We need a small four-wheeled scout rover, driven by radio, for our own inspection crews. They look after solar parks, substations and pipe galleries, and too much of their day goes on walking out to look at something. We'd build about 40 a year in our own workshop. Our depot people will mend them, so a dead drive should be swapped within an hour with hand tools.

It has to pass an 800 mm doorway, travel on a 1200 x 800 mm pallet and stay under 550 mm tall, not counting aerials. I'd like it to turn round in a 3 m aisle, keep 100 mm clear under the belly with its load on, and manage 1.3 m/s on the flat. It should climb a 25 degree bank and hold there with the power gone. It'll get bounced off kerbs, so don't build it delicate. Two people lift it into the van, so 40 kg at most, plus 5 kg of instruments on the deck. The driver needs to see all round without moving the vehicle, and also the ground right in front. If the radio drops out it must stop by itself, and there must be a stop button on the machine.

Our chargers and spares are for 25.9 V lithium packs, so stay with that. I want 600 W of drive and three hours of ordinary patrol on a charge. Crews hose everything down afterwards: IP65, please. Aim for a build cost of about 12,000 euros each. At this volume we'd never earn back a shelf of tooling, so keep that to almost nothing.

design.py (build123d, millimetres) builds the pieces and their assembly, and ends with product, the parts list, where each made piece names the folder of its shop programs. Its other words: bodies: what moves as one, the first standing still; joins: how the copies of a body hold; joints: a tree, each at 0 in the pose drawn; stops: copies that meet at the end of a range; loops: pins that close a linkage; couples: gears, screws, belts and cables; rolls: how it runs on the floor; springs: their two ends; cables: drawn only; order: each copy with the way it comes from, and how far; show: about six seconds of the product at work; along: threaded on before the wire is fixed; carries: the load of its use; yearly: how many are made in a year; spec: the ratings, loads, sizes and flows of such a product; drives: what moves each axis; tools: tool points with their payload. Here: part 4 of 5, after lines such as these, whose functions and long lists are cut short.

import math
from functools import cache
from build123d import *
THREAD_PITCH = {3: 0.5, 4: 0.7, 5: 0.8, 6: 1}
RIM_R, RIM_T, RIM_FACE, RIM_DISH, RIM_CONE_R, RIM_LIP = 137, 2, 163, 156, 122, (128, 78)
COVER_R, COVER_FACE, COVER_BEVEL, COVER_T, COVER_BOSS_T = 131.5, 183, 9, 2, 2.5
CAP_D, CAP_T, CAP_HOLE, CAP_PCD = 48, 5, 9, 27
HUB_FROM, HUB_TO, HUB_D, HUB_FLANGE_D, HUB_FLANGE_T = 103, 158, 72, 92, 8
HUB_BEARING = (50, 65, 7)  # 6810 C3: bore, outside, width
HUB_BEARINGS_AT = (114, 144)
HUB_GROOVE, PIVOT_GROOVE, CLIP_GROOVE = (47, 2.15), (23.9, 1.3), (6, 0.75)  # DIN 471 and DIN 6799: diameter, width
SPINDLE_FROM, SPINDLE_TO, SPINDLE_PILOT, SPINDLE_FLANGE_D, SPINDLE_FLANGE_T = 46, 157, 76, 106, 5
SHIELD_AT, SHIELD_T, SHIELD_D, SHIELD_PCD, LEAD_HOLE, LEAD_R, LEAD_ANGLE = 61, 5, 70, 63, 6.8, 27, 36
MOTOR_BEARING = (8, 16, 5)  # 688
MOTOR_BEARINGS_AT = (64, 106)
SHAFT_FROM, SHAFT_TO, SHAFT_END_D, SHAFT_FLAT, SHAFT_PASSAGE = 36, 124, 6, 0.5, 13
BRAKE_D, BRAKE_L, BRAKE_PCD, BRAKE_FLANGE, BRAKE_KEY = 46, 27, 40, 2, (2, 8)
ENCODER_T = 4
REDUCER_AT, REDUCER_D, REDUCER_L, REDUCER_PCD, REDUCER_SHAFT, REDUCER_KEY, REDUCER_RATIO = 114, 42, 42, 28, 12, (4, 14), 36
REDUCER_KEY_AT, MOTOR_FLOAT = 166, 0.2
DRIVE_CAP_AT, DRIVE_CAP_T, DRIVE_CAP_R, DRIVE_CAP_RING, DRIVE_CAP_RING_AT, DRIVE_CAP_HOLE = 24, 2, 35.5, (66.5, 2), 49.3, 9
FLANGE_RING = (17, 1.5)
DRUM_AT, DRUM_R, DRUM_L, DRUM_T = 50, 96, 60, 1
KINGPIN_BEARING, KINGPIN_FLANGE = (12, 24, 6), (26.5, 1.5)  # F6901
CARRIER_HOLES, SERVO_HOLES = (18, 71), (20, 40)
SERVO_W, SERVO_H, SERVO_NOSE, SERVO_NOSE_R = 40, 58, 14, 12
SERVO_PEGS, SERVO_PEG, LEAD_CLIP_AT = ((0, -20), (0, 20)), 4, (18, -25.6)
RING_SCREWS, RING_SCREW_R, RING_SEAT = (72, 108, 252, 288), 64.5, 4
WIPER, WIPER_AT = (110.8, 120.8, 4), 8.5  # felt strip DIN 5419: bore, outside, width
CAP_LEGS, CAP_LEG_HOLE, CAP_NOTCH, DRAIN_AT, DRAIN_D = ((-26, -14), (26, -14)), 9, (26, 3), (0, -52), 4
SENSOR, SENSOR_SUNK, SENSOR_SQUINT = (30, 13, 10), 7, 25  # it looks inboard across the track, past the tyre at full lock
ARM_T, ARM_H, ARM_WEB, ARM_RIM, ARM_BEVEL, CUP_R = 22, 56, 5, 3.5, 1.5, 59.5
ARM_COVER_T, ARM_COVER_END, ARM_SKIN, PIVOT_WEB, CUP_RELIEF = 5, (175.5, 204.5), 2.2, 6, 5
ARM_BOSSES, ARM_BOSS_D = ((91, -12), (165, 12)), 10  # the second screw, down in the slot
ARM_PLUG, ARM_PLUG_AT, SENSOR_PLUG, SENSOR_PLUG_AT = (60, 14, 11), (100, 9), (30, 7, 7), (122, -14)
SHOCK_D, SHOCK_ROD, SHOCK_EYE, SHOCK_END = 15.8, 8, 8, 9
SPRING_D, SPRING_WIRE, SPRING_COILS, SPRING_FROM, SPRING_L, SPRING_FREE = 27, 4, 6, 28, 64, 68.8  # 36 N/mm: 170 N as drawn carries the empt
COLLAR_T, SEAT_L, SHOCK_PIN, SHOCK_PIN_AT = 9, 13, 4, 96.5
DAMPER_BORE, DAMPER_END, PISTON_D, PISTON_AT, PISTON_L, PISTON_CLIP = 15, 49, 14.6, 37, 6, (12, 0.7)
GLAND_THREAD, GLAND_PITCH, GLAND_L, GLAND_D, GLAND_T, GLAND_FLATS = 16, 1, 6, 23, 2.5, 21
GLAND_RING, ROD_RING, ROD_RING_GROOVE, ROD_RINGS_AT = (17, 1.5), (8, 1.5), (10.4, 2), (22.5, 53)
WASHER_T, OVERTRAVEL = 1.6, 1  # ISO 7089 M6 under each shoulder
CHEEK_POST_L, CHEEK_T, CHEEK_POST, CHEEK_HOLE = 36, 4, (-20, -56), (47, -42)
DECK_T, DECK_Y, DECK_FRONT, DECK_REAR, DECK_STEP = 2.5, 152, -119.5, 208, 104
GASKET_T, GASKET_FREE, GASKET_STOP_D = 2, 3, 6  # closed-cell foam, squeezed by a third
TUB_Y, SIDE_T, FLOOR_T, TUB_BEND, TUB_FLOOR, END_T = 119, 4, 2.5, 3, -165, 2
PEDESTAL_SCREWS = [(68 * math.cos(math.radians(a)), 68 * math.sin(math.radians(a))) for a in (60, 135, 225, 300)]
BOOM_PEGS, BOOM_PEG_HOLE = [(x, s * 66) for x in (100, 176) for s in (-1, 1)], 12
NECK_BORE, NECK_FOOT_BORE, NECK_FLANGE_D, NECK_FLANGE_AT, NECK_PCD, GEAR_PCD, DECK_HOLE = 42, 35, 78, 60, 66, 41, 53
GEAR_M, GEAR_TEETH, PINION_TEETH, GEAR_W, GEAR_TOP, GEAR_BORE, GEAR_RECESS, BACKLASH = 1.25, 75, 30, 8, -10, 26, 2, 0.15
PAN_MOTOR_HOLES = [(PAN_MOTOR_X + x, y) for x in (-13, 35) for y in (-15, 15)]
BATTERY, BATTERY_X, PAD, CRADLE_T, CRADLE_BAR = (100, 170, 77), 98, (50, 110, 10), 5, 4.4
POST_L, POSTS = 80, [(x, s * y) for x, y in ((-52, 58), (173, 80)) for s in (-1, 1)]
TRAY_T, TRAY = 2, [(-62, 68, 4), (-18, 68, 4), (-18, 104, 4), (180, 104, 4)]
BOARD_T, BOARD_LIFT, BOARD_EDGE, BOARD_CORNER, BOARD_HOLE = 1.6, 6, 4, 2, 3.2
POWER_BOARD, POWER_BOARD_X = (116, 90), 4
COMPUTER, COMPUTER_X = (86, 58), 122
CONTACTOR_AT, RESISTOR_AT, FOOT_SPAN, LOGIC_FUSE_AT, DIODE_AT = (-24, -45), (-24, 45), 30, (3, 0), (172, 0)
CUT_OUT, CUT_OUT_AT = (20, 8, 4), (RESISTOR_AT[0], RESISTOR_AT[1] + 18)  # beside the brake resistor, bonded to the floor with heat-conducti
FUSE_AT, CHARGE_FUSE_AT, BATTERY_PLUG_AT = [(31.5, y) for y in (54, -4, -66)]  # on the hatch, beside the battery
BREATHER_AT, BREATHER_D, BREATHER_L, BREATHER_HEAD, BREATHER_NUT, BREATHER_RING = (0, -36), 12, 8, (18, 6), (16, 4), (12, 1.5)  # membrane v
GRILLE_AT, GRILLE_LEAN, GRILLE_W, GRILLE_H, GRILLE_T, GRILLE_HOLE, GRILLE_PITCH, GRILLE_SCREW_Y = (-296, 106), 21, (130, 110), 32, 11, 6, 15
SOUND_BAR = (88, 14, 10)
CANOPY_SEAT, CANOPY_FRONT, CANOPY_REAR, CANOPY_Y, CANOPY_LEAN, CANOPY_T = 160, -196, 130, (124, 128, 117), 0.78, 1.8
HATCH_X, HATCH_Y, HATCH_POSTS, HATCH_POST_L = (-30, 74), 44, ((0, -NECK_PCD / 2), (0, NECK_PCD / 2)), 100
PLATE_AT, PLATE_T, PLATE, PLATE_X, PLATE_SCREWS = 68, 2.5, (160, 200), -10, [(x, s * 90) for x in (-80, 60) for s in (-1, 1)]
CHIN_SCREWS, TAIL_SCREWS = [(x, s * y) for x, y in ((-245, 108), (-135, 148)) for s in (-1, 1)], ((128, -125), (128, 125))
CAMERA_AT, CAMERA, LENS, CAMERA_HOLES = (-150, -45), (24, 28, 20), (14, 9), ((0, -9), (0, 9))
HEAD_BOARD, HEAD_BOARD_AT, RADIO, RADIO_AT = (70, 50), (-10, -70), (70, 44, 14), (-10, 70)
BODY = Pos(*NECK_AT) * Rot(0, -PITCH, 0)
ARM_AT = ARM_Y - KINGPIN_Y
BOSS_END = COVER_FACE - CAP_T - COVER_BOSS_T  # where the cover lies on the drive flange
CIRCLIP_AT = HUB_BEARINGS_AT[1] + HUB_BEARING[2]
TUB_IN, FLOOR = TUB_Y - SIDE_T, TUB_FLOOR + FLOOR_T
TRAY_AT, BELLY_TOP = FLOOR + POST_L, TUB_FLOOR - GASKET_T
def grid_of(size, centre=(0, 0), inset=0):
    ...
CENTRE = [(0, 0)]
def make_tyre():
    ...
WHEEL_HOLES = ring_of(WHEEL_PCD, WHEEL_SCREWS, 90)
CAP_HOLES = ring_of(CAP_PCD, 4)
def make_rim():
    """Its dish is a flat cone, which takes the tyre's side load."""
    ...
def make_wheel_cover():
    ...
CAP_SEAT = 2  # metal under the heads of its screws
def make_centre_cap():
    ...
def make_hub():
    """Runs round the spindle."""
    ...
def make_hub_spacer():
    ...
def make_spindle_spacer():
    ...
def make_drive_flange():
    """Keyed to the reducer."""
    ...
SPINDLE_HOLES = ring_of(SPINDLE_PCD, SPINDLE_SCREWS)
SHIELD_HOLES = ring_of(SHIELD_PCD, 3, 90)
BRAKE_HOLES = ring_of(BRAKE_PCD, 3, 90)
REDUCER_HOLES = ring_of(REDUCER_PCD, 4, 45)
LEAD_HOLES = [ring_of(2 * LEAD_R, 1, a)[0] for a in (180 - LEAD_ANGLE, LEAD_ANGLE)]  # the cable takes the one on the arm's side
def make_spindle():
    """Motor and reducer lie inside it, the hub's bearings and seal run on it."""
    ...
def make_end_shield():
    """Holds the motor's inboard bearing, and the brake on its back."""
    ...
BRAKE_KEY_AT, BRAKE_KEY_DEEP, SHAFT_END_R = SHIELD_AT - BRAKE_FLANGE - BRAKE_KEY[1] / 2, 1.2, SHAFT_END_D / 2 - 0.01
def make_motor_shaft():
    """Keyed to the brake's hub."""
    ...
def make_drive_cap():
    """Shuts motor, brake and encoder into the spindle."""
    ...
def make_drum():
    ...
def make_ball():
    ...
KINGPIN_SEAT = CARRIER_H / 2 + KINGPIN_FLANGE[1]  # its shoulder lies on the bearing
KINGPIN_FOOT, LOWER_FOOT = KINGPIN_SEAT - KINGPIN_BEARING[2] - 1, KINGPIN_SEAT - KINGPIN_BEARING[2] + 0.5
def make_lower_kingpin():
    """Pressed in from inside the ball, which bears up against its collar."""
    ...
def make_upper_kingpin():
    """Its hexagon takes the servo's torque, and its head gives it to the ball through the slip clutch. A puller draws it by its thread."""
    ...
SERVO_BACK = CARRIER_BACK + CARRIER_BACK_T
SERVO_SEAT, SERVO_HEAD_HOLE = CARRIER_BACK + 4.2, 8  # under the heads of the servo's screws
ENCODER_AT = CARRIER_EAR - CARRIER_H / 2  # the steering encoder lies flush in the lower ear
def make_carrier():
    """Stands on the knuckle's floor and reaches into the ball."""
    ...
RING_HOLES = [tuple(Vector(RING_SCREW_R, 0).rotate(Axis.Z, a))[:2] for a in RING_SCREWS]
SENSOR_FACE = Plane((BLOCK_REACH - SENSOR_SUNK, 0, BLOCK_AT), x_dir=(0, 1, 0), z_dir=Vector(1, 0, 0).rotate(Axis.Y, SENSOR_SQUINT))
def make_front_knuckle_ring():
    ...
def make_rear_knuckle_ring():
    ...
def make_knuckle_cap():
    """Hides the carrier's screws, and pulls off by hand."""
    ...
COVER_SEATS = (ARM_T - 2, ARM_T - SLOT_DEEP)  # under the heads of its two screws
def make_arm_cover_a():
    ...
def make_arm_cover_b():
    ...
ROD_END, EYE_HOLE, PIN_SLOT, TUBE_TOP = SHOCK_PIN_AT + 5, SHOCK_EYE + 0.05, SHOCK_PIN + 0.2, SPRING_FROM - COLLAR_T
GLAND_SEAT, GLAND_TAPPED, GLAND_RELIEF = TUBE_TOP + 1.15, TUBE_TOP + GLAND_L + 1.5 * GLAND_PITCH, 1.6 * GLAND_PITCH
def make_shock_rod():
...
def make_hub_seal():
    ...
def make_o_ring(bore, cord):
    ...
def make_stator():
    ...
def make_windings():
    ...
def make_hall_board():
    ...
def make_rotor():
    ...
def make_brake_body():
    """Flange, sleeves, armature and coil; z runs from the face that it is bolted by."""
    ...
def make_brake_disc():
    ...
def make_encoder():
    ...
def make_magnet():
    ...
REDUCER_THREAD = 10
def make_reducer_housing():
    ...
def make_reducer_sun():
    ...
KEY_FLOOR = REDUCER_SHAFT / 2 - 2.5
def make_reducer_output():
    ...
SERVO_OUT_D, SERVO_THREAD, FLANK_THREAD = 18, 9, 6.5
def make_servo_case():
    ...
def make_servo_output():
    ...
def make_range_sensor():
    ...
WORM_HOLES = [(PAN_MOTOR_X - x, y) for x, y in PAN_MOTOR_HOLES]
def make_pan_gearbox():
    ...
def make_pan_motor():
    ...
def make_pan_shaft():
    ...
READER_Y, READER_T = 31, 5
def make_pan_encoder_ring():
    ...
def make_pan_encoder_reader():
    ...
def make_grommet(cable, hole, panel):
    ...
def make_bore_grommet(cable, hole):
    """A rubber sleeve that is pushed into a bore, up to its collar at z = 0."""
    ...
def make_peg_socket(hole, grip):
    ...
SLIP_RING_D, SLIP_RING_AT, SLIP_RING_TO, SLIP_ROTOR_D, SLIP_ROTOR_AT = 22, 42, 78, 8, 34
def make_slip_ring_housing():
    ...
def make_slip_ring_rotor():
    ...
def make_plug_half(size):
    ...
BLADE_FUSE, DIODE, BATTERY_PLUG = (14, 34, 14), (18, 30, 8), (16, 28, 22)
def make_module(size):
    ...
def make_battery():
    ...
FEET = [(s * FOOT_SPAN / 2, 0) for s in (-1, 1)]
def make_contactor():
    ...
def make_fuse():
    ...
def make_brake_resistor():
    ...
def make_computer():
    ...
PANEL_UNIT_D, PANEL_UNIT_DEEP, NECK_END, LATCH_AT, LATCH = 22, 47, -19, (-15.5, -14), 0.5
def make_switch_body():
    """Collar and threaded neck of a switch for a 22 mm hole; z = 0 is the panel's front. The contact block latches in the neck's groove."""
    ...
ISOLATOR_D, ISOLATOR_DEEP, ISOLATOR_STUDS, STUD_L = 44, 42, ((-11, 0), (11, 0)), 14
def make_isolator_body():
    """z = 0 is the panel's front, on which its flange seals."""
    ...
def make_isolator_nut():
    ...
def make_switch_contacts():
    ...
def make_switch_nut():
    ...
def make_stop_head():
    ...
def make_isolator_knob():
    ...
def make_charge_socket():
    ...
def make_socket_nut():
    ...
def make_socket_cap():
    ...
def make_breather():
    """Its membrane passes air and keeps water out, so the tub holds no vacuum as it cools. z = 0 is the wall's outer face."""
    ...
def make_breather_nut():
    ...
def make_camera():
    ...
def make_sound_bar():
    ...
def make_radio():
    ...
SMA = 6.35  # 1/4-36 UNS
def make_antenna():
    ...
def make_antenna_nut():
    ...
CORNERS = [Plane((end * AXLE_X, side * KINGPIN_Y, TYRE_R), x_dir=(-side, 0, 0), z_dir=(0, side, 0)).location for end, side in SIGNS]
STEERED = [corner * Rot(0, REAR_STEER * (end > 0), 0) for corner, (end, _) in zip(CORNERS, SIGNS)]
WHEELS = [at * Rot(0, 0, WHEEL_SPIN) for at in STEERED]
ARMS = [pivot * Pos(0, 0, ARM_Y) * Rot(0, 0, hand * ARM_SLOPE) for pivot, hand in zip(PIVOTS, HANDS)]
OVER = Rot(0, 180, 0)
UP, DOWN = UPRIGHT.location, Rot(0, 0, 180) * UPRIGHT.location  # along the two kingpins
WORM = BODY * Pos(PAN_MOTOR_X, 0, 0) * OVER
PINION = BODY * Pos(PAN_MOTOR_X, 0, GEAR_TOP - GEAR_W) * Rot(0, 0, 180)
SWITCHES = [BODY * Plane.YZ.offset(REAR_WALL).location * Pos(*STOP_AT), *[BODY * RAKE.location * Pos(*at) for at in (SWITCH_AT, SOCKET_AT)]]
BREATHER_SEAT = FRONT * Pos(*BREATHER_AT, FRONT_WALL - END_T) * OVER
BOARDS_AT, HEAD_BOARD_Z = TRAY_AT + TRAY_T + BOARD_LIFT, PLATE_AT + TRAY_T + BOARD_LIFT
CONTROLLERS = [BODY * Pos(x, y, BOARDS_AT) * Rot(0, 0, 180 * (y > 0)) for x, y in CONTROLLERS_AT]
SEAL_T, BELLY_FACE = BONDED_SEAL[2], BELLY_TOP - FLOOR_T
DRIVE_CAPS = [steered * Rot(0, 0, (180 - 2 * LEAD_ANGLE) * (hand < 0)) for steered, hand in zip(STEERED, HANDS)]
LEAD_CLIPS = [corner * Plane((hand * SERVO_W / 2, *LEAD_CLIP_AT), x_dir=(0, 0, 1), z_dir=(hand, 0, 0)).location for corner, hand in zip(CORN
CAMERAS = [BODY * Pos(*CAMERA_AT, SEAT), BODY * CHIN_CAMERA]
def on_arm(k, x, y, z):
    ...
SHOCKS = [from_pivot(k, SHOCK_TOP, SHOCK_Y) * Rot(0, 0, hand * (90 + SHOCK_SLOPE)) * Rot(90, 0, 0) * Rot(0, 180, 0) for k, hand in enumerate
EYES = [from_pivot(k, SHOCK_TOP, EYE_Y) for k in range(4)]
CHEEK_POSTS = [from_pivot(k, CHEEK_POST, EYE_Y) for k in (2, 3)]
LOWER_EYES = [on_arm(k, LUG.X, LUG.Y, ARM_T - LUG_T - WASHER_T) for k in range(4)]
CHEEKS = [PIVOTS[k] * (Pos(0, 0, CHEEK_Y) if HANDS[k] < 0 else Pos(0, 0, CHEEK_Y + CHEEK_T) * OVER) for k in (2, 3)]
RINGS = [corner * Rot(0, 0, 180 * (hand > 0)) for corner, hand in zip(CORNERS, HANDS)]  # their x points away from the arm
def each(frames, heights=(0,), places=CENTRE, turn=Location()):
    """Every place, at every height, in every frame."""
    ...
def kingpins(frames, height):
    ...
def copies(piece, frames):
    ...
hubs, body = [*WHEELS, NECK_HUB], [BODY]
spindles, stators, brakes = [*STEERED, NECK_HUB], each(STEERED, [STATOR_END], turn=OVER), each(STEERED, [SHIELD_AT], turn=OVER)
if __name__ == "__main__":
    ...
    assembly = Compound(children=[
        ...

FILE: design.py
        *copies(make_plug_half(ARM_PLUG), [on_arm(k, ARM_PLUG_AT[0] + ARM_PLUG[0] / 4, ARM_PLUG_AT[1], ARM_WEB) for k in range(4)]),  # Arm plug
        *copies(make_plug_half(SENSOR_PLUG), [on_arm(k, SENSOR_PLUG_AT[0] - SENSOR_PLUG[0] / 4, SENSOR_PLUG_AT[1], ARM_SKIN) for k in range(2)]),  # Sensor socket
        *copies(make_plug_half(SENSOR_PLUG), [on_arm(k, SENSOR_PLUG_AT[0] + SENSOR_PLUG[0] / 4, SENSOR_PLUG_AT[1], ARM_SKIN) for k in range(2)]),  # Sensor plug
        *copies(make_arm_cover_a(), ARMS[1:3]),  # Arm cover A
        *copies(make_arm_cover_b(), ARMS[::3]),  # Arm cover B
        *copies(make_button_screw(3, 8), [on_arm(k, x, y, z) for k in range(4) for (x, y), z in zip(ARM_BOSSES, COVER_SEATS)]),  # Cover screw
        *copies(make_shock_rod(), SHOCKS),  # Shock rod
        *copies(make_shock_piston(), SHOCKS),  # Shock piston
        *copies(make_e_clip(), each(SHOCKS, (PISTON_AT - PISTON_CLIP[1], PISTON_AT + PISTON_L))),  # Piston clip
        *copies(make_shock_tube(), SHOCKS),  # Shock tube
        *copies(make_shock_gland(), SHOCKS),  # Shock gland
        *copies(make_o_ring(*GLAND_RING), each(SHOCKS, [(TUBE_TOP + GLAND_SEAT) / 2])),  # Gland ring
        *copies(make_o_ring(*ROD_RING), each(SHOCKS, ROD_RINGS_AT)),  # Rod ring
        *copies(make_spring_seat(), SHOCKS),  # Spring seat
        *copies(make_shock_spring(), each(SHOCKS, [SPRING_FROM])),  # Shock spring
        *copies(make_spring_pin_pin(), each(SHOCKS, [SHOCK_PIN_AT], [(0, SPRING_PIN_L / 2)], UP)),  # Shock pin
        *copies(make_washer(), [*LOWER_EYES, *each([*EYES, *CHEEK_POSTS], [-WASHER_T])]),  # Shock washer
        *copies(make_shoulder_screw(2 * SHOCK_EYE), [*each(LOWER_EYES, turn=OVER), *EYES[:2]]),  # Shock bolt
        *copies(make_shoulder_screw(CHEEK_POST_L + CHEEK_T), [*EYES[2:], *CHEEK_POSTS]),  # Cheek bolt
        *copies(make_nut(5.2), each(EYES, [-WASHER_T - SIDE_T], turn=OVER)),  # Shock nut
        *copies(make_bonded_seal(POST_SEAL), each(CHEEK_POSTS, [-WASHER_T - SIDE_T], turn=OVER)),  # Post seal
        *copies(make_nut(3), each(CHEEK_POSTS, [-WASHER_T - SIDE_T - POST_SEAL[2]], turn=OVER)),  # Post nut
        *copies(make_spacer(CHEEK_POST_L - 2 * SHOCK_EYE), each(EYES[2:], [2 * SHOCK_EYE])),  # Cheek spacer
        *copies(make_spacer(CHEEK_POST_L), CHEEK_POSTS),  # Cheek post
        *copies(make_shock_cheek(), CHEEKS),  # Shock cheek

        *copies(make_front_knuckle_ring(), RINGS[:2]),  # Front knuckle ring
        *copies(make_rear_knuckle_ring(), RINGS[2:]),  # Rear knuckle ring
        *copies(make_range_sensor(), each([ring * SENSOR_FACE.location for ring in RINGS[:2]], [-SENSOR[2]])),  # Range sensor
        *copies(make_wiper(), each(CORNERS, [WIPER_AT])),  # Wiper
        *copies(make_socket_screw(3, 35), each(CORNERS, [RING_SEAT], RING_HOLES)),  # Ring screw
        *copies(make_knuckle_cap(), each(CORNERS, [ARM_AT])),  # Knuckle cap
        *copies(make_peg_socket(CAP_LEG_HOLE, ARM_WEB), each(CORNERS, [ARM_AT], CAP_LEGS)),  # Knuckle socket
        *copies(make_carrier(), CORNERS),  # Carrier
        *copies(make_button_screw(5, 16), each(CORNERS, [ARM_AT], grid_of(CARRIER_HOLES), OVER)),  # Carrier screw
        *copies(make_servo_case(), CORNERS),  # Servo case
        *copies(make_servo_output(), each(STEERED, turn=UP)),  # Servo output
        *copies(make_socket_screw(4, 10), each(CORNERS, [SERVO_SEAT], grid_of(SERVO_HOLES), OVER)),  # Servo screw
        *copies(make_lead_clip(), each(LEAD_CLIPS, places=[(-P_CLIP_HOLE_AT, 0)])),  # Lead clip
        *copies(make_button_screw(4, 8), each(LEAD_CLIPS, [P_CLIP_GRIP])),  # Clip screw
        *copies(make_steering_encoder(), each([corner * DOWN for corner in CORNERS], [-ENCODER_AT])),  # Steering encoder
        *copies(make_kingpin_outer_ring(), kingpins(CORNERS, KINGPIN_SEAT - KINGPIN_BEARING[2])),  # Kingpin bearing outer
        *copies(make_kingpin_inner_ring(), kingpins(STEERED, KINGPIN_SEAT - KINGPIN_BEARING[2])),  # Kingpin bearing inner
        *copies(make_upper_kingpin(), each(STEERED, turn=UP)),  # Upper kingpin
        *copies(make_lower_kingpin(), each(STEERED, turn=DOWN)),  # Lower kingpin
        *copies(make_magnet(), each([steered * DOWN for steered in STEERED], [LOWER_FOOT])),  # Steering magnet
        *copies(make_clutch_ring(), each(STEERED, turn=UP)),  # Clutch ring
        *copies(make_ball(), STEERED),  # Ball

        *copies(make_drum(), STEERED),  # Drum
        *copies(make_spindle(), STEERED),  # Spindle
        *copies(make_socket_screw(4, 12), each(STEERED, [DRUM_AT + DRUM_T + SPINDLE_FLANGE_T], SPINDLE_HOLES)),  # Spindle screw
        *copies(make_stator(), stators),  # Stator
        *copies(make_windings(), stators),  # Windings
        *copies(make_hall_board(), stators),  # Hall board
        *copies(make_rotor(), STEERED),  # Rotor
        *copies(make_motor_shaft(), STEERED),  # Motor shaft
        *copies(make_outer_ring(MOTOR_BEARING), each(STEERED, MOTOR_BEARINGS_AT)),  # Motor bearing outer
        *copies(make_inner_ring(MOTOR_BEARING), each(STEERED, MOTOR_BEARINGS_AT)),  # Motor bearing inner
        *copies(make_end_shield(), STEERED),  # End shield
        *copies(make_socket_screw(3, 10), each(STEERED, [SHIELD_AT], SHIELD_HOLES, OVER)),  # Shield screw
        *copies(make_brake_body(), brakes),  # Brake body
        *copies(make_brake_disc(), brakes),  # Brake disc
        *copies(make_key(BRAKE_KEY), each(STEERED, [BRAKE_KEY_AT], [(0, SHAFT_END_R - BRAKE_KEY_DEEP)], UP * Rot(0, 0, 90))),  # Brake key
        *copies(make_encoder(), brakes),  # Encoder
        *copies(make_magnet(), each(STEERED, [SHAFT_FROM], turn=OVER)),  # Encoder magnet
        *copies(make_socket_screw(3, 35), each(brakes, [BRAKE_L + ENCODER_T], BRAKE_HOLES)),  # Brake screw
        *copies(make_drive_cap(), DRIVE_CAPS),  # Drive cap
        *copies(make_o_ring(*DRIVE_CAP_RING), each(STEERED, [DRIVE_CAP_RING_AT])),  # Drive cap ring
        *copies(make_grommet(6, DRIVE_CAP_HOLE, DRIVE_CAP_T), each(DRIVE_CAPS, [DRIVE_CAP_AT], LEAD_HOLES[1:], OVER)),  # Drive grommet
        *copies(make_reducer_housing(), STEERED),  # Reducer housing
        *copies(make_reducer_sun(), STEERED),  # Reducer sun
        *copies(make_reducer_output(), WHEELS),  # Reducer output
        *copies(make_socket_screw(3, 16), each(STEERED, [MOTOR_BEARINGS_AT[1]], REDUCER_HOLES, OVER)),  # Reducer screw
        *copies(make_key(REDUCER_KEY), each(WHEELS, [REDUCER_KEY_AT], [(KEY_FLOOR, 0)], Rot(0, 90, 0))),  # Drive key
        *copies(make_hub(), hubs),  # Hub
        *copies(make_hub_seal(), each(hubs, [HUB_FROM])),  # Hub seal
        *copies(make_outer_ring(HUB_BEARING), each(hubs, HUB_BEARINGS_AT)),  # Hub bearing outer
        *copies(make_inner_ring(HUB_BEARING), each(spindles, HUB_BEARINGS_AT)),  # Hub bearing inner
        *copies(make_hub_spacer(), hubs),  # Hub spacer
        *copies(make_spindle_spacer(), spindles),  # Spindle spacer
        *copies(make_circlip(HUB_GROOVE[0], 2, 6.9, 5.1, 6.3), each(spindles, [CIRCLIP_AT])),  # Hub circlip
        *copies(make_drive_flange(), WHEELS),  # Drive flange
        *copies(make_rim(), WHEELS),  # Rim
        *copies(make_tyre(), WHEELS),  # Tyre
        *copies(make_socket_screw(5, 16), each(WHEELS, [RIM_FACE + RIM_T], WHEEL_HOLES)),  # Wheel screw
        *copies(make_o_ring(*FLANGE_RING), each(WHEELS, [BOSS_END + 0.57])),  # Flange ring
        *copies(make_wheel_cover(), WHEELS),  # Wheel cover
        *copies(make_centre_cap(), each(WHEELS, [COVER_FACE - CAP_T])),  # Centre cap
        *copies(make_button_screw(4, 12), each(WHEELS, [COVER_FACE - CAP_T + CAP_SEAT], CAP_HOLES)),  # Cap screw

        *copies(make_battery_cradle(), each(body, [BELLY_TOP])),  # Battery cradle
        *copies(make_battery(), each(body, [BELLY_TOP], [(BATTERY_X, 0)])),  # Battery
        *copies(make_battery_pad(), each(body, [TRAY_AT - PAD[2]], [(BATTERY_X + BATTERY[0] / 5, 0)])),  # Battery pad
        *copies(make_fuse(), each(body, [BELLY_TOP], [FUSE_AT], Rot(0, 0, 90))),  # Fuse
        *copies(make_button_screw(4, 10), each(body, [BELLY_FACE - SEAL_T], FUSE_SCREWS, OVER)),  # Fuse screw
        *copies(make_module(BLADE_FUSE), each(body, [BELLY_TOP], [CHARGE_FUSE_AT])),  # Charge fuse
        *copies(make_module(BATTERY_PLUG), each(body, [BELLY_TOP], [BATTERY_PLUG_AT])),  # Battery socket
        *copies(make_module(BATTERY_PLUG), each(body, [BELLY_TOP + BATTERY_PLUG[2]], [BATTERY_PLUG_AT])),  # Battery plug
        *copies(make_module(DIODE), each(body, [FLOOR], [DIODE_AT])),  # Charge diode
        *copies(make_contactor(), each(body, [FLOOR], [CONTACTOR_AT])),  # Contactor
        *copies(make_brake_resistor(), each(body, [FLOOR], [RESISTOR_AT])),  # Brake resistor
        *copies(make_module(CUT_OUT), each(body, [FLOOR], [CUT_OUT_AT])),  # Thermal cut-out
        *copies(make_module(BLADE_FUSE), each(body, [FLOOR], [LOGIC_FUSE_AT])),  # Logic fuse
        *copies(make_post(POST_L), each(body, [FLOOR], POSTS)),  # Tray post
        *copies(make_button_screw(4, 10), each(body, [TUB_FLOOR - SEAL_T], FLOOR_SCREWS, OVER)),  # Floor screw
        *copies(make_floor_guard(), body),  # Floor guard
        *copies(make_tray(), each(body, [TRAY_AT])),  # Tray
        *copies(make_button_screw(4, 8), each(body, [TRAY_AT + TRAY_T], POSTS)),  # Tray screw
        *copies(make_standoff(), each(body, [TRAY_AT], BOARD_FEET)),  # Standoff
        *copies(make_motor_controller(), CONTROLLERS),  # Motor controller
        *copies(make_power_board(), each(body, [BOARDS_AT], [(POWER_BOARD_X, 0)])),  # Power board
        *copies(make_computer(), each(body, [BOARDS_AT], [(COMPUTER_X, 0)])),  # Computer
        *copies(make_button_screw(3, 6), each(body, [BOARDS_AT + BOARD_T], BOARD_FEET)),  # Board screw
        *copies(make_switch_body(), SWITCHES[:1]),  # Stop body
        *copies(make_stop_head(), SWITCHES[:1]),  # Stop head
        *copies(make_switch_nut(), SWITCHES[:1]),  # Stop nut
        *copies(make_switch_contacts(), SWITCHES[:1]),  # Stop contacts
        *copies(make_isolator_body(), SWITCHES[1:2]),  # Isolator body
        *copies(make_isolator_knob(), SWITCHES[1:2]),  # Isolator knob
        *copies(make_isolator_nut(), SWITCHES[1:2]),  # Isolator nut
        *copies(make_charge_socket(), SWITCHES[2:]),  # Charge socket
        *copies(make_socket_nut(), SWITCHES[2:]),  # Socket nut
        *copies(make_socket_cap(), SWITCHES[2:]),  # Socket cap
        *copies(make_breather(), [BREATHER_SEAT]),  # Breather
        *copies(make_o_ring(*BREATHER_RING), each([BREATHER_SEAT], [0.4 * BREATHER_RING[1]])),  # Breather ring
        *copies(make_breather_nut(), [BREATHER_SEAT]),  # Breather nut

        *copies(make_neck_clamp_ring(), body),  # Neck clamp ring
        *copies(make_button_screw(5, 10), each(body, [-DECK_T], NECK_HOLES, OVER)),  # Neck hub screw
        *copies(make_neck_spindle(), body),  # Neck spindle
        *copies(make_pan_gear(), each(body, [GEAR_TOP - GEAR_W])),  # Pan gear
        *copies(make_socket_screw(3, 12), each(body, [GEAR_TOP - GEAR_W], GEAR_SCREWS, OVER)),  # Gear screw
        *copies(make_pan_encoder_ring(), body),  # Pan encoder ring
        *copies(make_pan_encoder_reader(), each(body, [-DECK_T - READER_T])),  # Pan encoder reader
        *copies(make_pan_gearbox(), [WORM]),  # Pan gearbox
        *copies(make_pan_motor(), [WORM]),  # Pan motor
        *copies(make_pan_shaft(), [WORM]),  # Pan shaft
        *copies(make_button_screw(4, 8), each(body, [-DECK_T], PAN_MOTOR_HOLES, OVER)),  # Pan motor screw
        *copies(make_pan_pinion(), [PINION]),  # Pan pinion
        *copies(make_set_screw(), each([PINION], [GEAR_W + PINION_HUB_L / 2], [(PAN_SHAFT / 2 + 5, 0)], Rot(0, 90, 0))),  # Pinion screw
        *copies(make_grommet(3, GROMMET_HOLE, DECK_T), each(body, places=[PAN_LEAD])),  # Lead grommet
        *copies(make_bore_grommet(SLIP_RING_D - 0.5, NECK_BORE), each(body, [PLATE_AT + 2])),  # Neck grommet
        *copies(make_slip_ring_housing(), body),  # Slip ring housing
        *copies(make_slip_ring_rotor(), body),  # Slip ring rotor
        *copies(make_peg_socket(BOOM_PEG_HOLE, DECK_T), each(body, places=BOOM_PEGS, turn=OVER)),  # Deck socket
        *copies(make_pedestal(), body),  # Pedestal
        *copies(make_rear_housing(), body),  # Rear housing
        *copies(make_tapping_screw(3.5, 13), each(body, [-DECK_T - SEAL_T], PEDESTAL_SCREWS, OVER)),  # Pedestal screw

        *copies(make_head_shell(), body),  # Head shell
        *copies(make_nose(), body),  # Nose
        *copies(make_chin(), body),  # Chin
        *copies(make_tapping_screw(3.5, 13), each([BODY * CHIN.location], [CHIN_IN], on_chin(CHIN_SCREWS), OVER)),  # Chin screw
        *copies(make_tail(), body),  # Tail
        *copies(make_tapping_screw(3.5, 13), each(body, [TAIL_FLOOR], TAIL_SCREWS, OVER)),  # Tail screw
        *copies(make_grille(), [BODY * GRILLE.location]),  # Grille
        *copies(make_tapping_screw(2.9, 9.5), each([BODY * GRILLE.location], [-GRILLE_T - GRILLE_PAD], GRILLE_SCREWS, OVER)),  # Grille screw
        *copies(make_sound_bar(), each([BODY * GRILLE.location], [-GRILLE_T - SOUND_BAR[2]], [SOUND_AT])),  # Sound bar
        *copies(make_camera(), CAMERAS),  # Camera
        *copies(make_button_screw(3, 8), each(CAMERAS, [-CAMERA_BRACKET], CAMERA_HOLES, OVER)),  # Camera screw
        *copies(make_antenna(), [BODY * plane.location for plane in ANTENNAS]),  # Antenna
        *copies(make_antenna_nut(), [BODY * plane.location for plane in ANTENNAS]),  # Antenna nut
        *copies(make_head_plate(), each(body, [PLATE_AT])),  # Head plate
        *copies(make_tapping_screw(3.5, 9.5), each(body, [PLATE_AT + PLATE_T], PLATE_SCREWS)),  # Plate screw
        *copies(make_socket_screw(4, 10), each(body, [PLATE_AT + PLATE_T], NECK_SCREWS)),  # Neck screw
        *copies(make_standoff(), each(body, [PLATE_AT], HEAD_FEET)),  # Head standoff
        *copies(make_head_board(), each(body, [HEAD_BOARD_Z], [HEAD_BOARD_AT])),  # Head board
        *copies(make_button_screw(3, 6), each(body, [HEAD_BOARD_Z + BOARD_T], HEAD_FEET)),  # Head board screw
        *copies(make_radio(), each(body, [PLATE_AT + PLATE_T], [RADIO_AT])),  # Radio
        *copies(make_button_screw(3, 8), each(body, [PLATE_AT], RADIO_SCREWS, OVER)),  # Radio screw
        *copies(make_post(HATCH_POST_L, 10), each(body, [PLATE_AT + PLATE_T], HATCH_POSTS)),  # Hatch post
        *copies(make_head_gasket(), each(body, [CANOPY_SEAT - GASKET_FREE])),  # Head gasket
        *copies(make_window_band(), body),  # Window band
        *copies(make_window_frame(), body),  # Window frame
        *copies(make_lid(), body),  # Lid
        *copies(make_o_ring(HATCH_BOSS_D, HATCH_RING), each([BODY * ROOF_PLANE.location], [1.05], HATCH_POSTS)),  # Hatch ring
        *copies(make_hatch(), body),  # Hatch
        *copies(make_socket_screw(4, 16), each(body, [HATCH_SEAT + SEAL_T], HATCH_POSTS)),  # Hatch screw
    ])


# ======== Product
def at(frame, x=0, y=0, z=0):
    return [round(v, 4) for v in (frame * Pos(x, y, z)).position]


def way(frame, x=0, y=0, z=1):
    return [round(v, 6) for v in Vector(*at(frame, 1000 * x, 1000 * y, 1000 * z)).sub(Vector(*at(frame))) / 1000]


def nos(name, count, k=0):
    """The names of so many copies, in the k-th set of them."""
    return [f"{name}-{k * count + n + 1}" for n in range(count)]


def one(k, *names):
    return [f"{name}-{k + 1}" for name in names]


def thread(d, start, end, male=False, pitch=None):
    return {"male": male, "d": d, "pitch": pitch or THREAD_PITCH[d], "from": list(start), "to": list(end)}


def threads(d, places, z0, z1):
    return [thread(d, (*p, z0), (*p, z1)) for p in places]


def made(material, finish, *names):
    return {name: {"folder": name.lower().replace(" ", "_"), "material": material, "finish": finish} for name in names}


def standard(size, *names, finish="black zinc steel"):
    return {name: {"bought": size, "finish": finish} for name in names}


def unit(bought, material, finish, grams, **more):
    return {"bought": bought, "material": material, "finish": finish, "grams": grams, **more}


AL, AL_HARD, AL_SHEET = "aluminium 6061-T6", "aluminium 7075-T6", "aluminium 5052-H32"
YELLOW, LIGHT, GREY, DARK = "#f2b705 paint", "#b4b4b8 paint", "#77777a paint", "#3c3c3f paint"
MOTOR = "frameless torque motor 50 x 14, bore 26, 0.42 N m, 24 V winding, 8.8 A, Hall sensors"
BRAKE = "spring-applied brake 0.5 N m, 24 V 7 W, bore 6, 46 x 27, flange"
REDUCER = "planetary reducer 42 x 42, 36:1, 15 N m, hollow input 6, keyed shaft 12"
SERVO = "sealed CAN servo 24 V (18 to 32) 20 W, 200:1, 12 N m rated, 18 peak, 30 momentary, power-off brake, input for a joint encoder"
PAN_MOTOR = "sealed self-holding worm gear motor 24 V 0.6 A, 30 rpm, 1.8 N m, with slip clutch 3.2 N m"

PAN_ENCODER = "magnetic encoder ring 68, bore 50, and reader, absolute 17 bit, 5 V"
HUB_BALLS = "thin section bearing 50 x 65 x 7, radial, C3, 6.1 kN"
KINGPIN_BALLS = "flanged ball bearing F6901-2RS, 12 x 24 x 6"
STOP = "latching emergency stop mushroom switch 22 mm, 2 NC contacts 10 A"
ISOLATOR = "sealed rotary battery isolator switch 48 V 100 A, body 44, M6 studs"
SOCKET = "charging socket 20 mm, 3 female contacts, 10 A, with cap"
BREATHER = "screw-in pressure equalising vent M12 x 1.5, ePTFE membrane, IP68, 1.6 l/min at 70 mbar, with lock nut"
ANTENNA = "whip antenna 2.4 GHz, 220 long, SMA bulkhead base"
SLIP_RING = "sealed capsule slip ring 22 x 36, IP65, for USB 2.0 and 12 V 2 A"
ARM_CONNECTOR = "sealed inline hybrid connector 60 x 14 x 11, keyed and latched, 3 contacts of 15 A and 14 of 3 A"
SENSOR_CONNECTOR = "sealed inline connector 30 x 7 x 7, keyed and latched, 4 contacts of 2 A"
BATTERY_CONNECTOR = "battery connector 28 x 16 x 44, keyed, 2 contacts of 60 A and 2 of 15 A"
CLINCH_NUT = "closed-end self-clinching nut M4 for a 6.35 hole"
SHOULDER_THREAD = [thread(6, (0, 0, -2.6), (0, 0, -11), True)]
SWITCH_NECK, SWITCH_NUT = [thread(PANEL_UNIT_D, (0, 0, -13), (0, 0, -0.5), True, 1.5)], [thread(PANEL_UNIT_D, (0, 0, -END_T - 6), (0, 0, -END_T), False, 1.5)]

PIECES = {
    **made(AL_SHEET, DARK, "Tub floor", "Tub side", "Front wall", "Rear wall", "Tub frame", "Bulkhead", "Belly hatch"),
    **made(AL, DARK, "Buffer post"),
    **made(AL_SHEET, GREY, "Drum", "Shock cheek"),
    **made(AL, GREY, "Deck"),
    **made(AL, YELLOW, "Rim"),
    **made(AL_SHEET, "aluminium", "Tray"),
    **made(AL, "#55555a anodised aluminium", "Arm A", "Arm B", "Arm cover A", "Arm cover B"),
    **made(AL, "#b8b8bc anodised aluminium", "Ball", "Centre cap"),
    **made(AL, "#6e6e68 anodised aluminium", "Spindle", "Neck spindle"),
    **made(AL, "aluminium", "Pivot housing", "Carrier", "End shield", "Hub", "Hub spacer", "Spindle spacer", "Neck clamp ring"),
    **made(AL_HARD, "aluminium", "Head plate"),
    **made(AL_HARD, "#b8b8bc anodised aluminium", "Drive flange"),
    **made(AL_HARD, "#6e6e68 anodised aluminium", "Pivot shaft"),
    **made(AL_HARD, "#77777a anodised aluminium", "Shock tube", "Spring seat"),
    **made("stainless steel 303", "stainless steel", "Shock rod", "Lower kingpin"),
    **made("stainless steel 420", "stainless steel", "Upper kingpin"),
    **made("stainless steel 304", "stainless steel", "Rail"),
    **made("alloy steel 42CrMo4", "ground steel", "Motor shaft"),
    **made("spring steel", YELLOW, "Shock spring"),
    **made("acetal (POM)", "white plastic", "Pan gear", "Shock piston"),
    **made("brass C360", "brass", "Pan pinion", "Shock gland"),
    **made("rubber NR", "#333335 rubber", "Tyre"),
    **made("rubber EPDM", "black rubber", "Buffer"),  # 80 Shore A
    **made("foam", "black foam", "Deck gasket", "Belly gasket", "Head gasket", "Battery pad"),  # closed-cell EPDM
    **made("PA12", YELLOW, "Wheel cover", "Nose", "Head shell", "Lid"),
    **made("PA12", LIGHT, "Left panel", "Right panel"),
    **made("PA12", GREY, "Rear housing", "Knuckle cap"),
    **made("PA12", DARK, "Floor guard", "Fascia", "Front knuckle ring", "Rear knuckle ring", "Pedestal", "Chin", "Tail", "Grille", "Window frame", "Hatch", "Drive cap"),
    **made("ABS", "grey plastic", "Battery cradle"),
    **made("PC", "#2e2e32 plastic", "Window band"),
    **made("FR4", "green", "Motor controller", "Power board", "Head board"),

    # Every machine screw and nut is set in medium thread locker, which also seals its thread
    **standard("ISO7380 M3x6", "Board screw", "Head board screw"),
    **standard("ISO7380 M3x8", "Cover screw", "Camera screw", "Radio screw"),
    **standard("ISO7380 M4x8", "Rail screw", "Tray screw", "Pan motor screw", "Clip screw"),
    **standard("ISO7380 M4x10", "Deck screw", finish="stainless steel"),
    **standard("ISO7380 M4x10", "Floor screw", "Panel foot screw", "Housing screw", "Fuse screw"),
    **standard("ISO7380 M4x12", "Belly screw", finish="stainless steel"),
    **standard("ISO7380 M4x12", "Cap screw", finish="#d9a51a zinc steel"),
    **standard("ISO4762 M4x50", "Bulkhead screw"),
    **standard("ISO7380 M5x10", "Neck hub screw"),
    **standard("ISO7380 M5x16", "Carrier screw"),
    **standard("ISO4762 M3x10", "Shield screw"),
    **standard("ISO4762 M3x12", "Gear screw"),
    **standard("ISO4762 M3x16", "Reducer screw"),
    **standard("ISO4762 M3x35", "Ring screw", "Brake screw"),
    **standard("ISO4762 M4x10", "Pivot screw", "Servo screw", "Neck screw"),
    **standard("ISO4762 M4x12", "Spindle screw"),
    **standard("ISO4762 M4x16", "Hatch screw"),
    **standard("ISO4762 M5x16", "Wheel screw"),
    **standard("ISO4026 M4x6", "Pinion screw"),
    **standard("TAPPING 3.5x13", "Panel top screw", "Pedestal screw", "Chin screw", "Tail screw", finish="stainless steel"),
    **standard("TAPPING 3.5x9.5", "Plate screw", finish="stainless steel"),
    **standard("TAPPING 2.9x9.5", "Grille screw", finish="stainless steel"),
    **standard("STANDOFF M3x8", "Standoff", "Head standoff", finish="zinc steel"),
    **standard("ISO4032 M6", "Shock nut", finish="zinc steel"),
    **standard("ISO4035 M6", "Post nut", finish="zinc steel"),
    **standard("ISO2338 6x12", "Cover dowel", finish="steel"),
    **standard("ISO7089 M6", "Shock washer", finish="stainless steel"),
    **standard("DIN6799 6", "Piston clip"),
    **standard("BEARING 688", "Motor bearing outer", "Motor bearing inner", finish="steel"),
    **standard("ORING 24x2", "Pivot ring", finish="black rubber"),
    **standard("ORING 8x1.5", "Rod ring", finish="black rubber"),
    **standard("ORING 66.5x2", "Drive cap ring", finish="black rubber"),
    **standard("ORING 17x1.5", "Flange ring", "Gland ring", finish="black rubber"),
    **standard("ORING 12x1.5", "Hatch ring", "Breather ring", finish="black rubber"),
    **standard("MAGNET 6x3", "Encoder magnet", "Steering magnet", finish="nickel"),  # magnetised across their diameter
    **{name: unit(CLINCH_NUT, "stainless steel", "stainless steel", 1.3, threads=threads(4, CENTRE, -0.9, CLINCH_THREAD)) for name in ("Floor nut", "Wall nut", "Deck nut")},
    "Shock pin": unit("slotted spring pin ISO 8752 4 x 24, heavy duty, 11.24 kN", "spring steel", "zinc spring steel", 1.411),
    "Shock bolt": unit("shoulder screw 8 x 16, M6, ISO 7379, 12.9", "alloy steel 12.9", "black zinc flake steel", 13.5, threads=SHOULDER_THREAD),
    "Cheek bolt": unit("shoulder screw 8 x 40, M6, ISO 7379, 12.9", "alloy steel 12.9", "black zinc flake steel", 23, threads=SHOULDER_THREAD),
    "Gasket stop": unit("aluminium round spacer M4 x 2, plain, outside 6", "aluminium", "aluminium", 0.08),
    "Belly stop": unit("aluminium round spacer M4 x 2, plain, outside 8", "aluminium", "aluminium", 0.2),
    "Cheek spacer": unit("aluminium round spacer M8 x 20, plain, outside 13", "aluminium", "aluminium", 4.3),
    "Cheek post": unit("aluminium round spacer M8 x 36, plain, outside 13", "aluminium", "aluminium", 7.8),
    "Tray post": unit("hexagon standoff M4 x 80, female-female, 7 across flats, aluminium", "aluminium", "aluminium", 8.5, threads=threads(4, CENTRE, 0, 10) + threads(4, CENTRE, POST_L, POST_L - 10)),
    "Hatch post": unit("hexagon standoff M4 x 100, male-female, 7 across flats, aluminium", "aluminium", "aluminium", 11.5,
                       threads=[thread(4, (0, 0, 0), (0, 0, -10), True), *threads(4, CENTRE, HATCH_POST_L, HATCH_POST_L - 10)]),
    "Pivot circlip": unit("shaft circlip DIN 471 25 x 1.2, groove 23.9 x 1.3", "spring steel", "blackened spring steel", 1.84, flexible=True),
    "Pivot bush": unit("flanged plain bush 25 x 28 x 21.5, flange 35, plastic", "pa6", "dark grey plastic", 4.65),
    "Pivot shim": unit("shim ring 25 x 35 x 1, steel, DIN 988", "spring steel", "bright steel", 3.7),
    "Clutch ring": unit("tolerance ring 22 x 24 x 6 for torque limiting, slips at 20 N m", "stainless spring steel 301", "stainless steel", 1.4),
    "Wiper": unit("felt sealing strip DIN 5419, 4 x 5, oiled, 365 long", "felt", "grey felt", 3),
    "Lead clip": unit("nylon P-clip 6 mm, 10 wide, M4, black", "pa6", "black plastic", 0.65, flexible=True),
    "Hub circlip": unit("shaft circlip DIN 471 50 x 2, groove 47 x 2.15", "spring steel", "blackened spring steel", 9.8, flexible=True),
    "Brake key": unit("parallel key DIN6885 A 2 x 2 x 8, steel C45", "steel C45", "bright steel", 0.24),
    "Drive key": unit("parallel key DIN6885 A 4 x 4 x 14, steel C45", "steel C45", "bright steel", 1.6),
    "Hub bearing outer": unit(HUB_BALLS, "bearing steel", "ground steel", 30.5),
    "Hub bearing inner": unit(HUB_BALLS, "bearing steel", "ground steel", 20.7),
    "Kingpin bearing outer": unit(KINGPIN_BALLS, "bearing steel", "ground steel", 8),
    "Kingpin bearing inner": unit(KINGPIN_BALLS, "bearing steel", "ground steel", 4),
    "Hub seal": unit("rotary shaft seal 55 x 68 x 8, type A, nbr", "rubber NBR", "black rubber", 15),
    "Stator": unit(MOTOR, "laminated silicon steel", "steel", 69.3),
    "Windings": unit(MOTOR, "copper, potted", "copper", 43),
    "Hall board": unit(MOTOR, "glass-epoxy board", "green", 2),
    "Rotor": unit(MOTOR, "steel ring with neodymium magnets", "nickel", 48.8),
    "Brake body": unit(BRAKE, "mild steel S235", "zinc steel", 195),
    "Brake disc": unit(BRAKE, "steel hub, aluminium disc with linings", "black linings", 13),
    "Encoder": unit("magnetic shaft encoder module 46 x 4, 14 bit, 5 V", "potted board", "black plastic", 9),
    "Reducer housing": unit(REDUCER, "steel", "blackened steel", 264, threads=threads(3, REDUCER_HOLES, REDUCER_AT, REDUCER_AT + REDUCER_THREAD)),
    "Reducer sun": unit(REDUCER, "steel", "steel", 6),
    "Reducer output": unit(REDUCER, "steel", "steel", 42),
    "Servo case": unit(SERVO, "aluminium", "black anodised aluminium", 265, threads=[*threads(4, grid_of(SERVO_HOLES), SERVO_BACK, SERVO_BACK + SERVO_THREAD),
                       *[thread(4, (s * SERVO_W / 2, *LEAD_CLIP_AT), (s * (SERVO_W / 2 - FLANK_THREAD), *LEAD_CLIP_AT)) for s in (-1, 1)]]),
    "Servo output": unit(SERVO, "steel", "steel", 16),
    "Steering encoder": unit("potted magnetic angle encoder 24 x 5, absolute 14 bit, 5 V", "potted board", "black plastic", 3.5),
    "Range sensor": unit("time-of-flight range sensor module 30 x 13 x 10, 27 degree cone, 5 V, CAN, sealed", "ABS", "#1c1c1e plastic", 6),
    "Pan gearbox": unit(PAN_MOTOR, "zinc alloy", "zinc alloy", 230, threads=threads(4, WORM_HOLES, 0, -6)),
    "Pan motor": unit(PAN_MOTOR, "nickel steel", "nickel", 160),
    "Pan shaft": unit(PAN_MOTOR, "steel", "steel", 18.7),
    "Pan encoder ring": unit(PAN_ENCODER, "steel", "steel", 14),
    "Pan encoder reader": unit(PAN_ENCODER, "potted board", "black plastic", 1),
    "Screw seal": unit("bonded seal M4, 4.1 x 8 x 1, NBR on a steel ring", "rubber NBR", "black rubber", 0.1),
    "Post seal": unit("bonded seal M6, 6.7 x 11 x 1, NBR on a steel ring", "rubber NBR", "black rubber", 0.3),
    "Lead grommet": unit("rubber grommet for an 8 mm hole, bore 3, panel 2.5", "rubber EPDM", "black rubber", 0.4),
    "Drive grommet": unit("rubber grommet for a 9 mm hole, bore 6, panel 2", "rubber EPDM", "black rubber", 0.3),
    "Pivot grommet": unit("slit push-in grommet for an 18.5 mm bore, cable 8", "rubber EPDM", "black rubber", 2),
    "Neck grommet": unit("push-in grommet for a 42 mm bore, opening 22", "rubber EPDM", "black rubber", 10),
    "Knuckle socket": unit("closed rubber socket for a ball stud, 9 mm hole, panel 5", "rubber EPDM", "black rubber", 0.7),
    "Deck socket": unit("closed rubber socket for a ball stud, 12 mm hole, panel 2.5", "rubber EPDM", "black rubber", 1),
    "Arm socket": unit(ARM_CONNECTOR, "PA6", "black plastic", 8),
    "Arm plug": unit(ARM_CONNECTOR, "PA6", "black plastic", 7),
    "Sensor socket": unit(SENSOR_CONNECTOR, "PA6", "black plastic", 1.2),
    "Sensor plug": unit(SENSOR_CONNECTOR, "PA6", "black plastic", 1),
    "Battery socket": unit(BATTERY_CONNECTOR, "PA6", "yellow plastic", 10),
    "Battery plug": unit(BATTERY_CONNECTOR, "PA6", "yellow plastic", 9),
    "Slip ring housing": unit(SLIP_RING, "ABS", "black plastic", 18),
    "Slip ring rotor": unit(SLIP_RING, "ABS", "black plastic", 2),
    "Logic fuse": unit("blade fuse 5 A 58 V in its inline holder", "PA6", "black plastic", 8),
    "Charge fuse": unit("blade fuse 10 A 58 V in its inline holder", "PA6", "black plastic", 8),
    "Charge diode": unit("potted ideal diode module 60 V 15 A", "potted board", "black plastic", 8),
    "Brake resistor": unit("thick-film power resistor 2.2 ohm 200 W on a heat sink, tapped base", "PA6 on an aluminium base", "black plastic", 30, threads=threads(4, FEET, 0, 8)),
    "Thermal cut-out": unit("bimetal thermal cut-out 20 x 8 x 4, insulated, normally closed, opens at 70 C, 48 V 3 A", "PBT", "white plastic", 2),
    "Battery": unit("lithium-ion battery pack 25.9 V 20 Ah, 7S4P, with protection board and thermistor", "cells in shrink sleeve", "blue plastic", 2200),
    "Contactor": unit("DC contactor 48 V 50 A, coil 24 V 2 W", "PA6", "black plastic", 110, threads=threads(4, FEET, 0, 8)),
    "Fuse": unit("MIDI fuse 40 A 58 V in its holder", "PA6", "black plastic", 35, threads=threads(4, FEET, 0, 8)),
    "Computer": unit("single-board computer 12 V 10 W with heat sink, CAN and Ethernet", "FR4 and aluminium", "black anodised aluminium", 120),
    "Stop body": unit(STOP, "pa6", "black plastic", 14, threads=SWITCH_NECK),
    "Stop head": unit(STOP, "pa6", "red plastic", 14),
    "Stop nut": unit(STOP, "pa6", "grey plastic", 4, threads=SWITCH_NUT),
    "Stop contacts": unit(STOP, "pa6", "grey plastic", 28),
    "Isolator body": unit(ISOLATOR, "pa6", "black plastic", 85, threads=[thread(ISOLATOR_D, (0, 0, -13), (0, 0, -0.5), True, 1.5)]),
    "Isolator knob": unit(ISOLATOR, "pa6", "red plastic", 10),
    "Isolator nut": unit(ISOLATOR, "pa6", "grey plastic", 6, threads=[thread(ISOLATOR_D, (0, 0, -END_T - 6), (0, 0, -END_T), False, 1.5)]),
    "Charge socket": unit(SOCKET, "zinc alloy", "nickel", 20, threads=[thread(20, (0, 0, -END_T), (0, 0, 11), True, 1)]),
    "Socket nut": unit(SOCKET, "brass", "nickel", 2.4, threads=[thread(20, (0, 0, 0), (0, 0, 2), False, 1)]),
    "Socket cap": unit(SOCKET, "zinc alloy", "nickel", 8, threads=[thread(20, (0, 0, 5), (0, 0, 11), False, 1)]),
    "Breather": unit(BREATHER, "pa6", "black plastic", 2.2, threads=[thread(BREATHER_D, (0, 0, -BREATHER_L), (0, 0, 0), True, 1.5)]),
    "Breather nut": unit(BREATHER, "pa6", "black plastic", 0.5, threads=[thread(BREATHER_D, (0, 0, -END_T - BREATHER_NUT[1]), (0, 0, -END_T), False, 1.5)]),
    "Camera": unit("USB camera module 5 V 1 W, 1080p, 120 degree lens", "aluminium", "black anodised aluminium", 25, threads=threads(3, CAMERA_HOLES, 0, 6.5)),
    "Sound bar": unit("speaker 8 ohm 2 W and microphone in one bar", "ABS", "black plastic", 20),
    "Radio": unit("mesh radio module 2.4 GHz, 12 V 4 W, Ethernet and USB", "aluminium", "aluminium", 60, threads=threads(3, [(x - RADIO_AT[0], 0) for x, _ in RADIO_SCREWS], 0, 7)),
    "Antenna": unit(ANTENNA, "TPU over brass", "#2a2a2c plastic", 16, threads=[thread(SMA, (0, 0, 0), (0, 0, -ANTENNA_BOSS - 4), True, 0.706)]),
    "Antenna nut": unit(ANTENNA, "brass", "brass", 0.5, threads=[thread(SMA, (0, 0, -ANTENNA_BOSS), (0, 0, -ANTENNA_BOSS - 2), False, 0.706)]),
}
PIECES["Shock tube"]["threads"] = [thread(GLAND_THREAD, (0, 0, GLAND_SEAT), (0, 0, GLAND_TAPPED), False, GLAND_PITCH)]
PIECES["Shock gland"]["threads"] = [thread(GLAND_THREAD, (0, 0, TUBE_TOP + GLAND_RELIEF), (0, 0, TUBE_TOP + GLAND_L), True, GLAND_PITCH)]

BODIES, JOINS, JOINTS, STOPS, LOOPS, COUPLES, SPRINGS, DRIVES, CABLES = {"body": ["Tub floor-1"]}, [], [], [], [], [], [], [], []
FRAME_STEPS, ARM_STEPS, CORNER_STEPS, WHEEL_STEPS = [], [], [], []
X, Y, Z = (1, 0, 0), (0, 1, 0), (0, 0, 1)
BACK, BELOW, LEFT, AHEAD = (0, 0, -1), (0, 0, -1), (0, -1, 0), (-1, 0, 0)


def put(names, frame=None, side=Z, travel=30):
    """A step of the assembly: the copies come from that side of the frame."""
    step = {"put": [names] if isinstance(names, str) else names}
    return {**step, "from": way(frame, *side), "travel": travel} if frame else step


def put_by(names, frame, *moves):
    return {"put": [names] if isinstance(names, str) else names, "path": [way(frame, *move) for move in moves]}


def group(name, *steps):
    return {"group": name, "steps": list(steps)}


def hinge(name, on, moves, frame, axis=Z, **more):
    return {"name": name, "type": "hinge", "on": on, "moves": moves, "at": at(frame), "axis": way(frame, *axis), **more}


def bearing(name, n):
    return [f"{name} bearing outer-{n}", f"{name} bearing inner-{n}"]


def hub_steps(k, name, frame):
    """A wheel's hub or the neck's gets its seal and bearings on the press; then it slides on its spindle, and a circlip holds it."""
    return [group(f"{name} hub", put(one(k, "Hub")), put(one(k, "Hub seal"), frame, BACK, 15), put(bearing("Hub", 2 * k + 1), frame, Z, 50), put(one(k, "Hub spacer", "Spindle spacer"), frame, Z, 45), put(bearing("Hub", 2 * k + 2), frame, Z, 20)),
            put(f"@{name} hub", frame, Z, 75), put(one(k, "Hub circlip"), frame, Z, 15)]
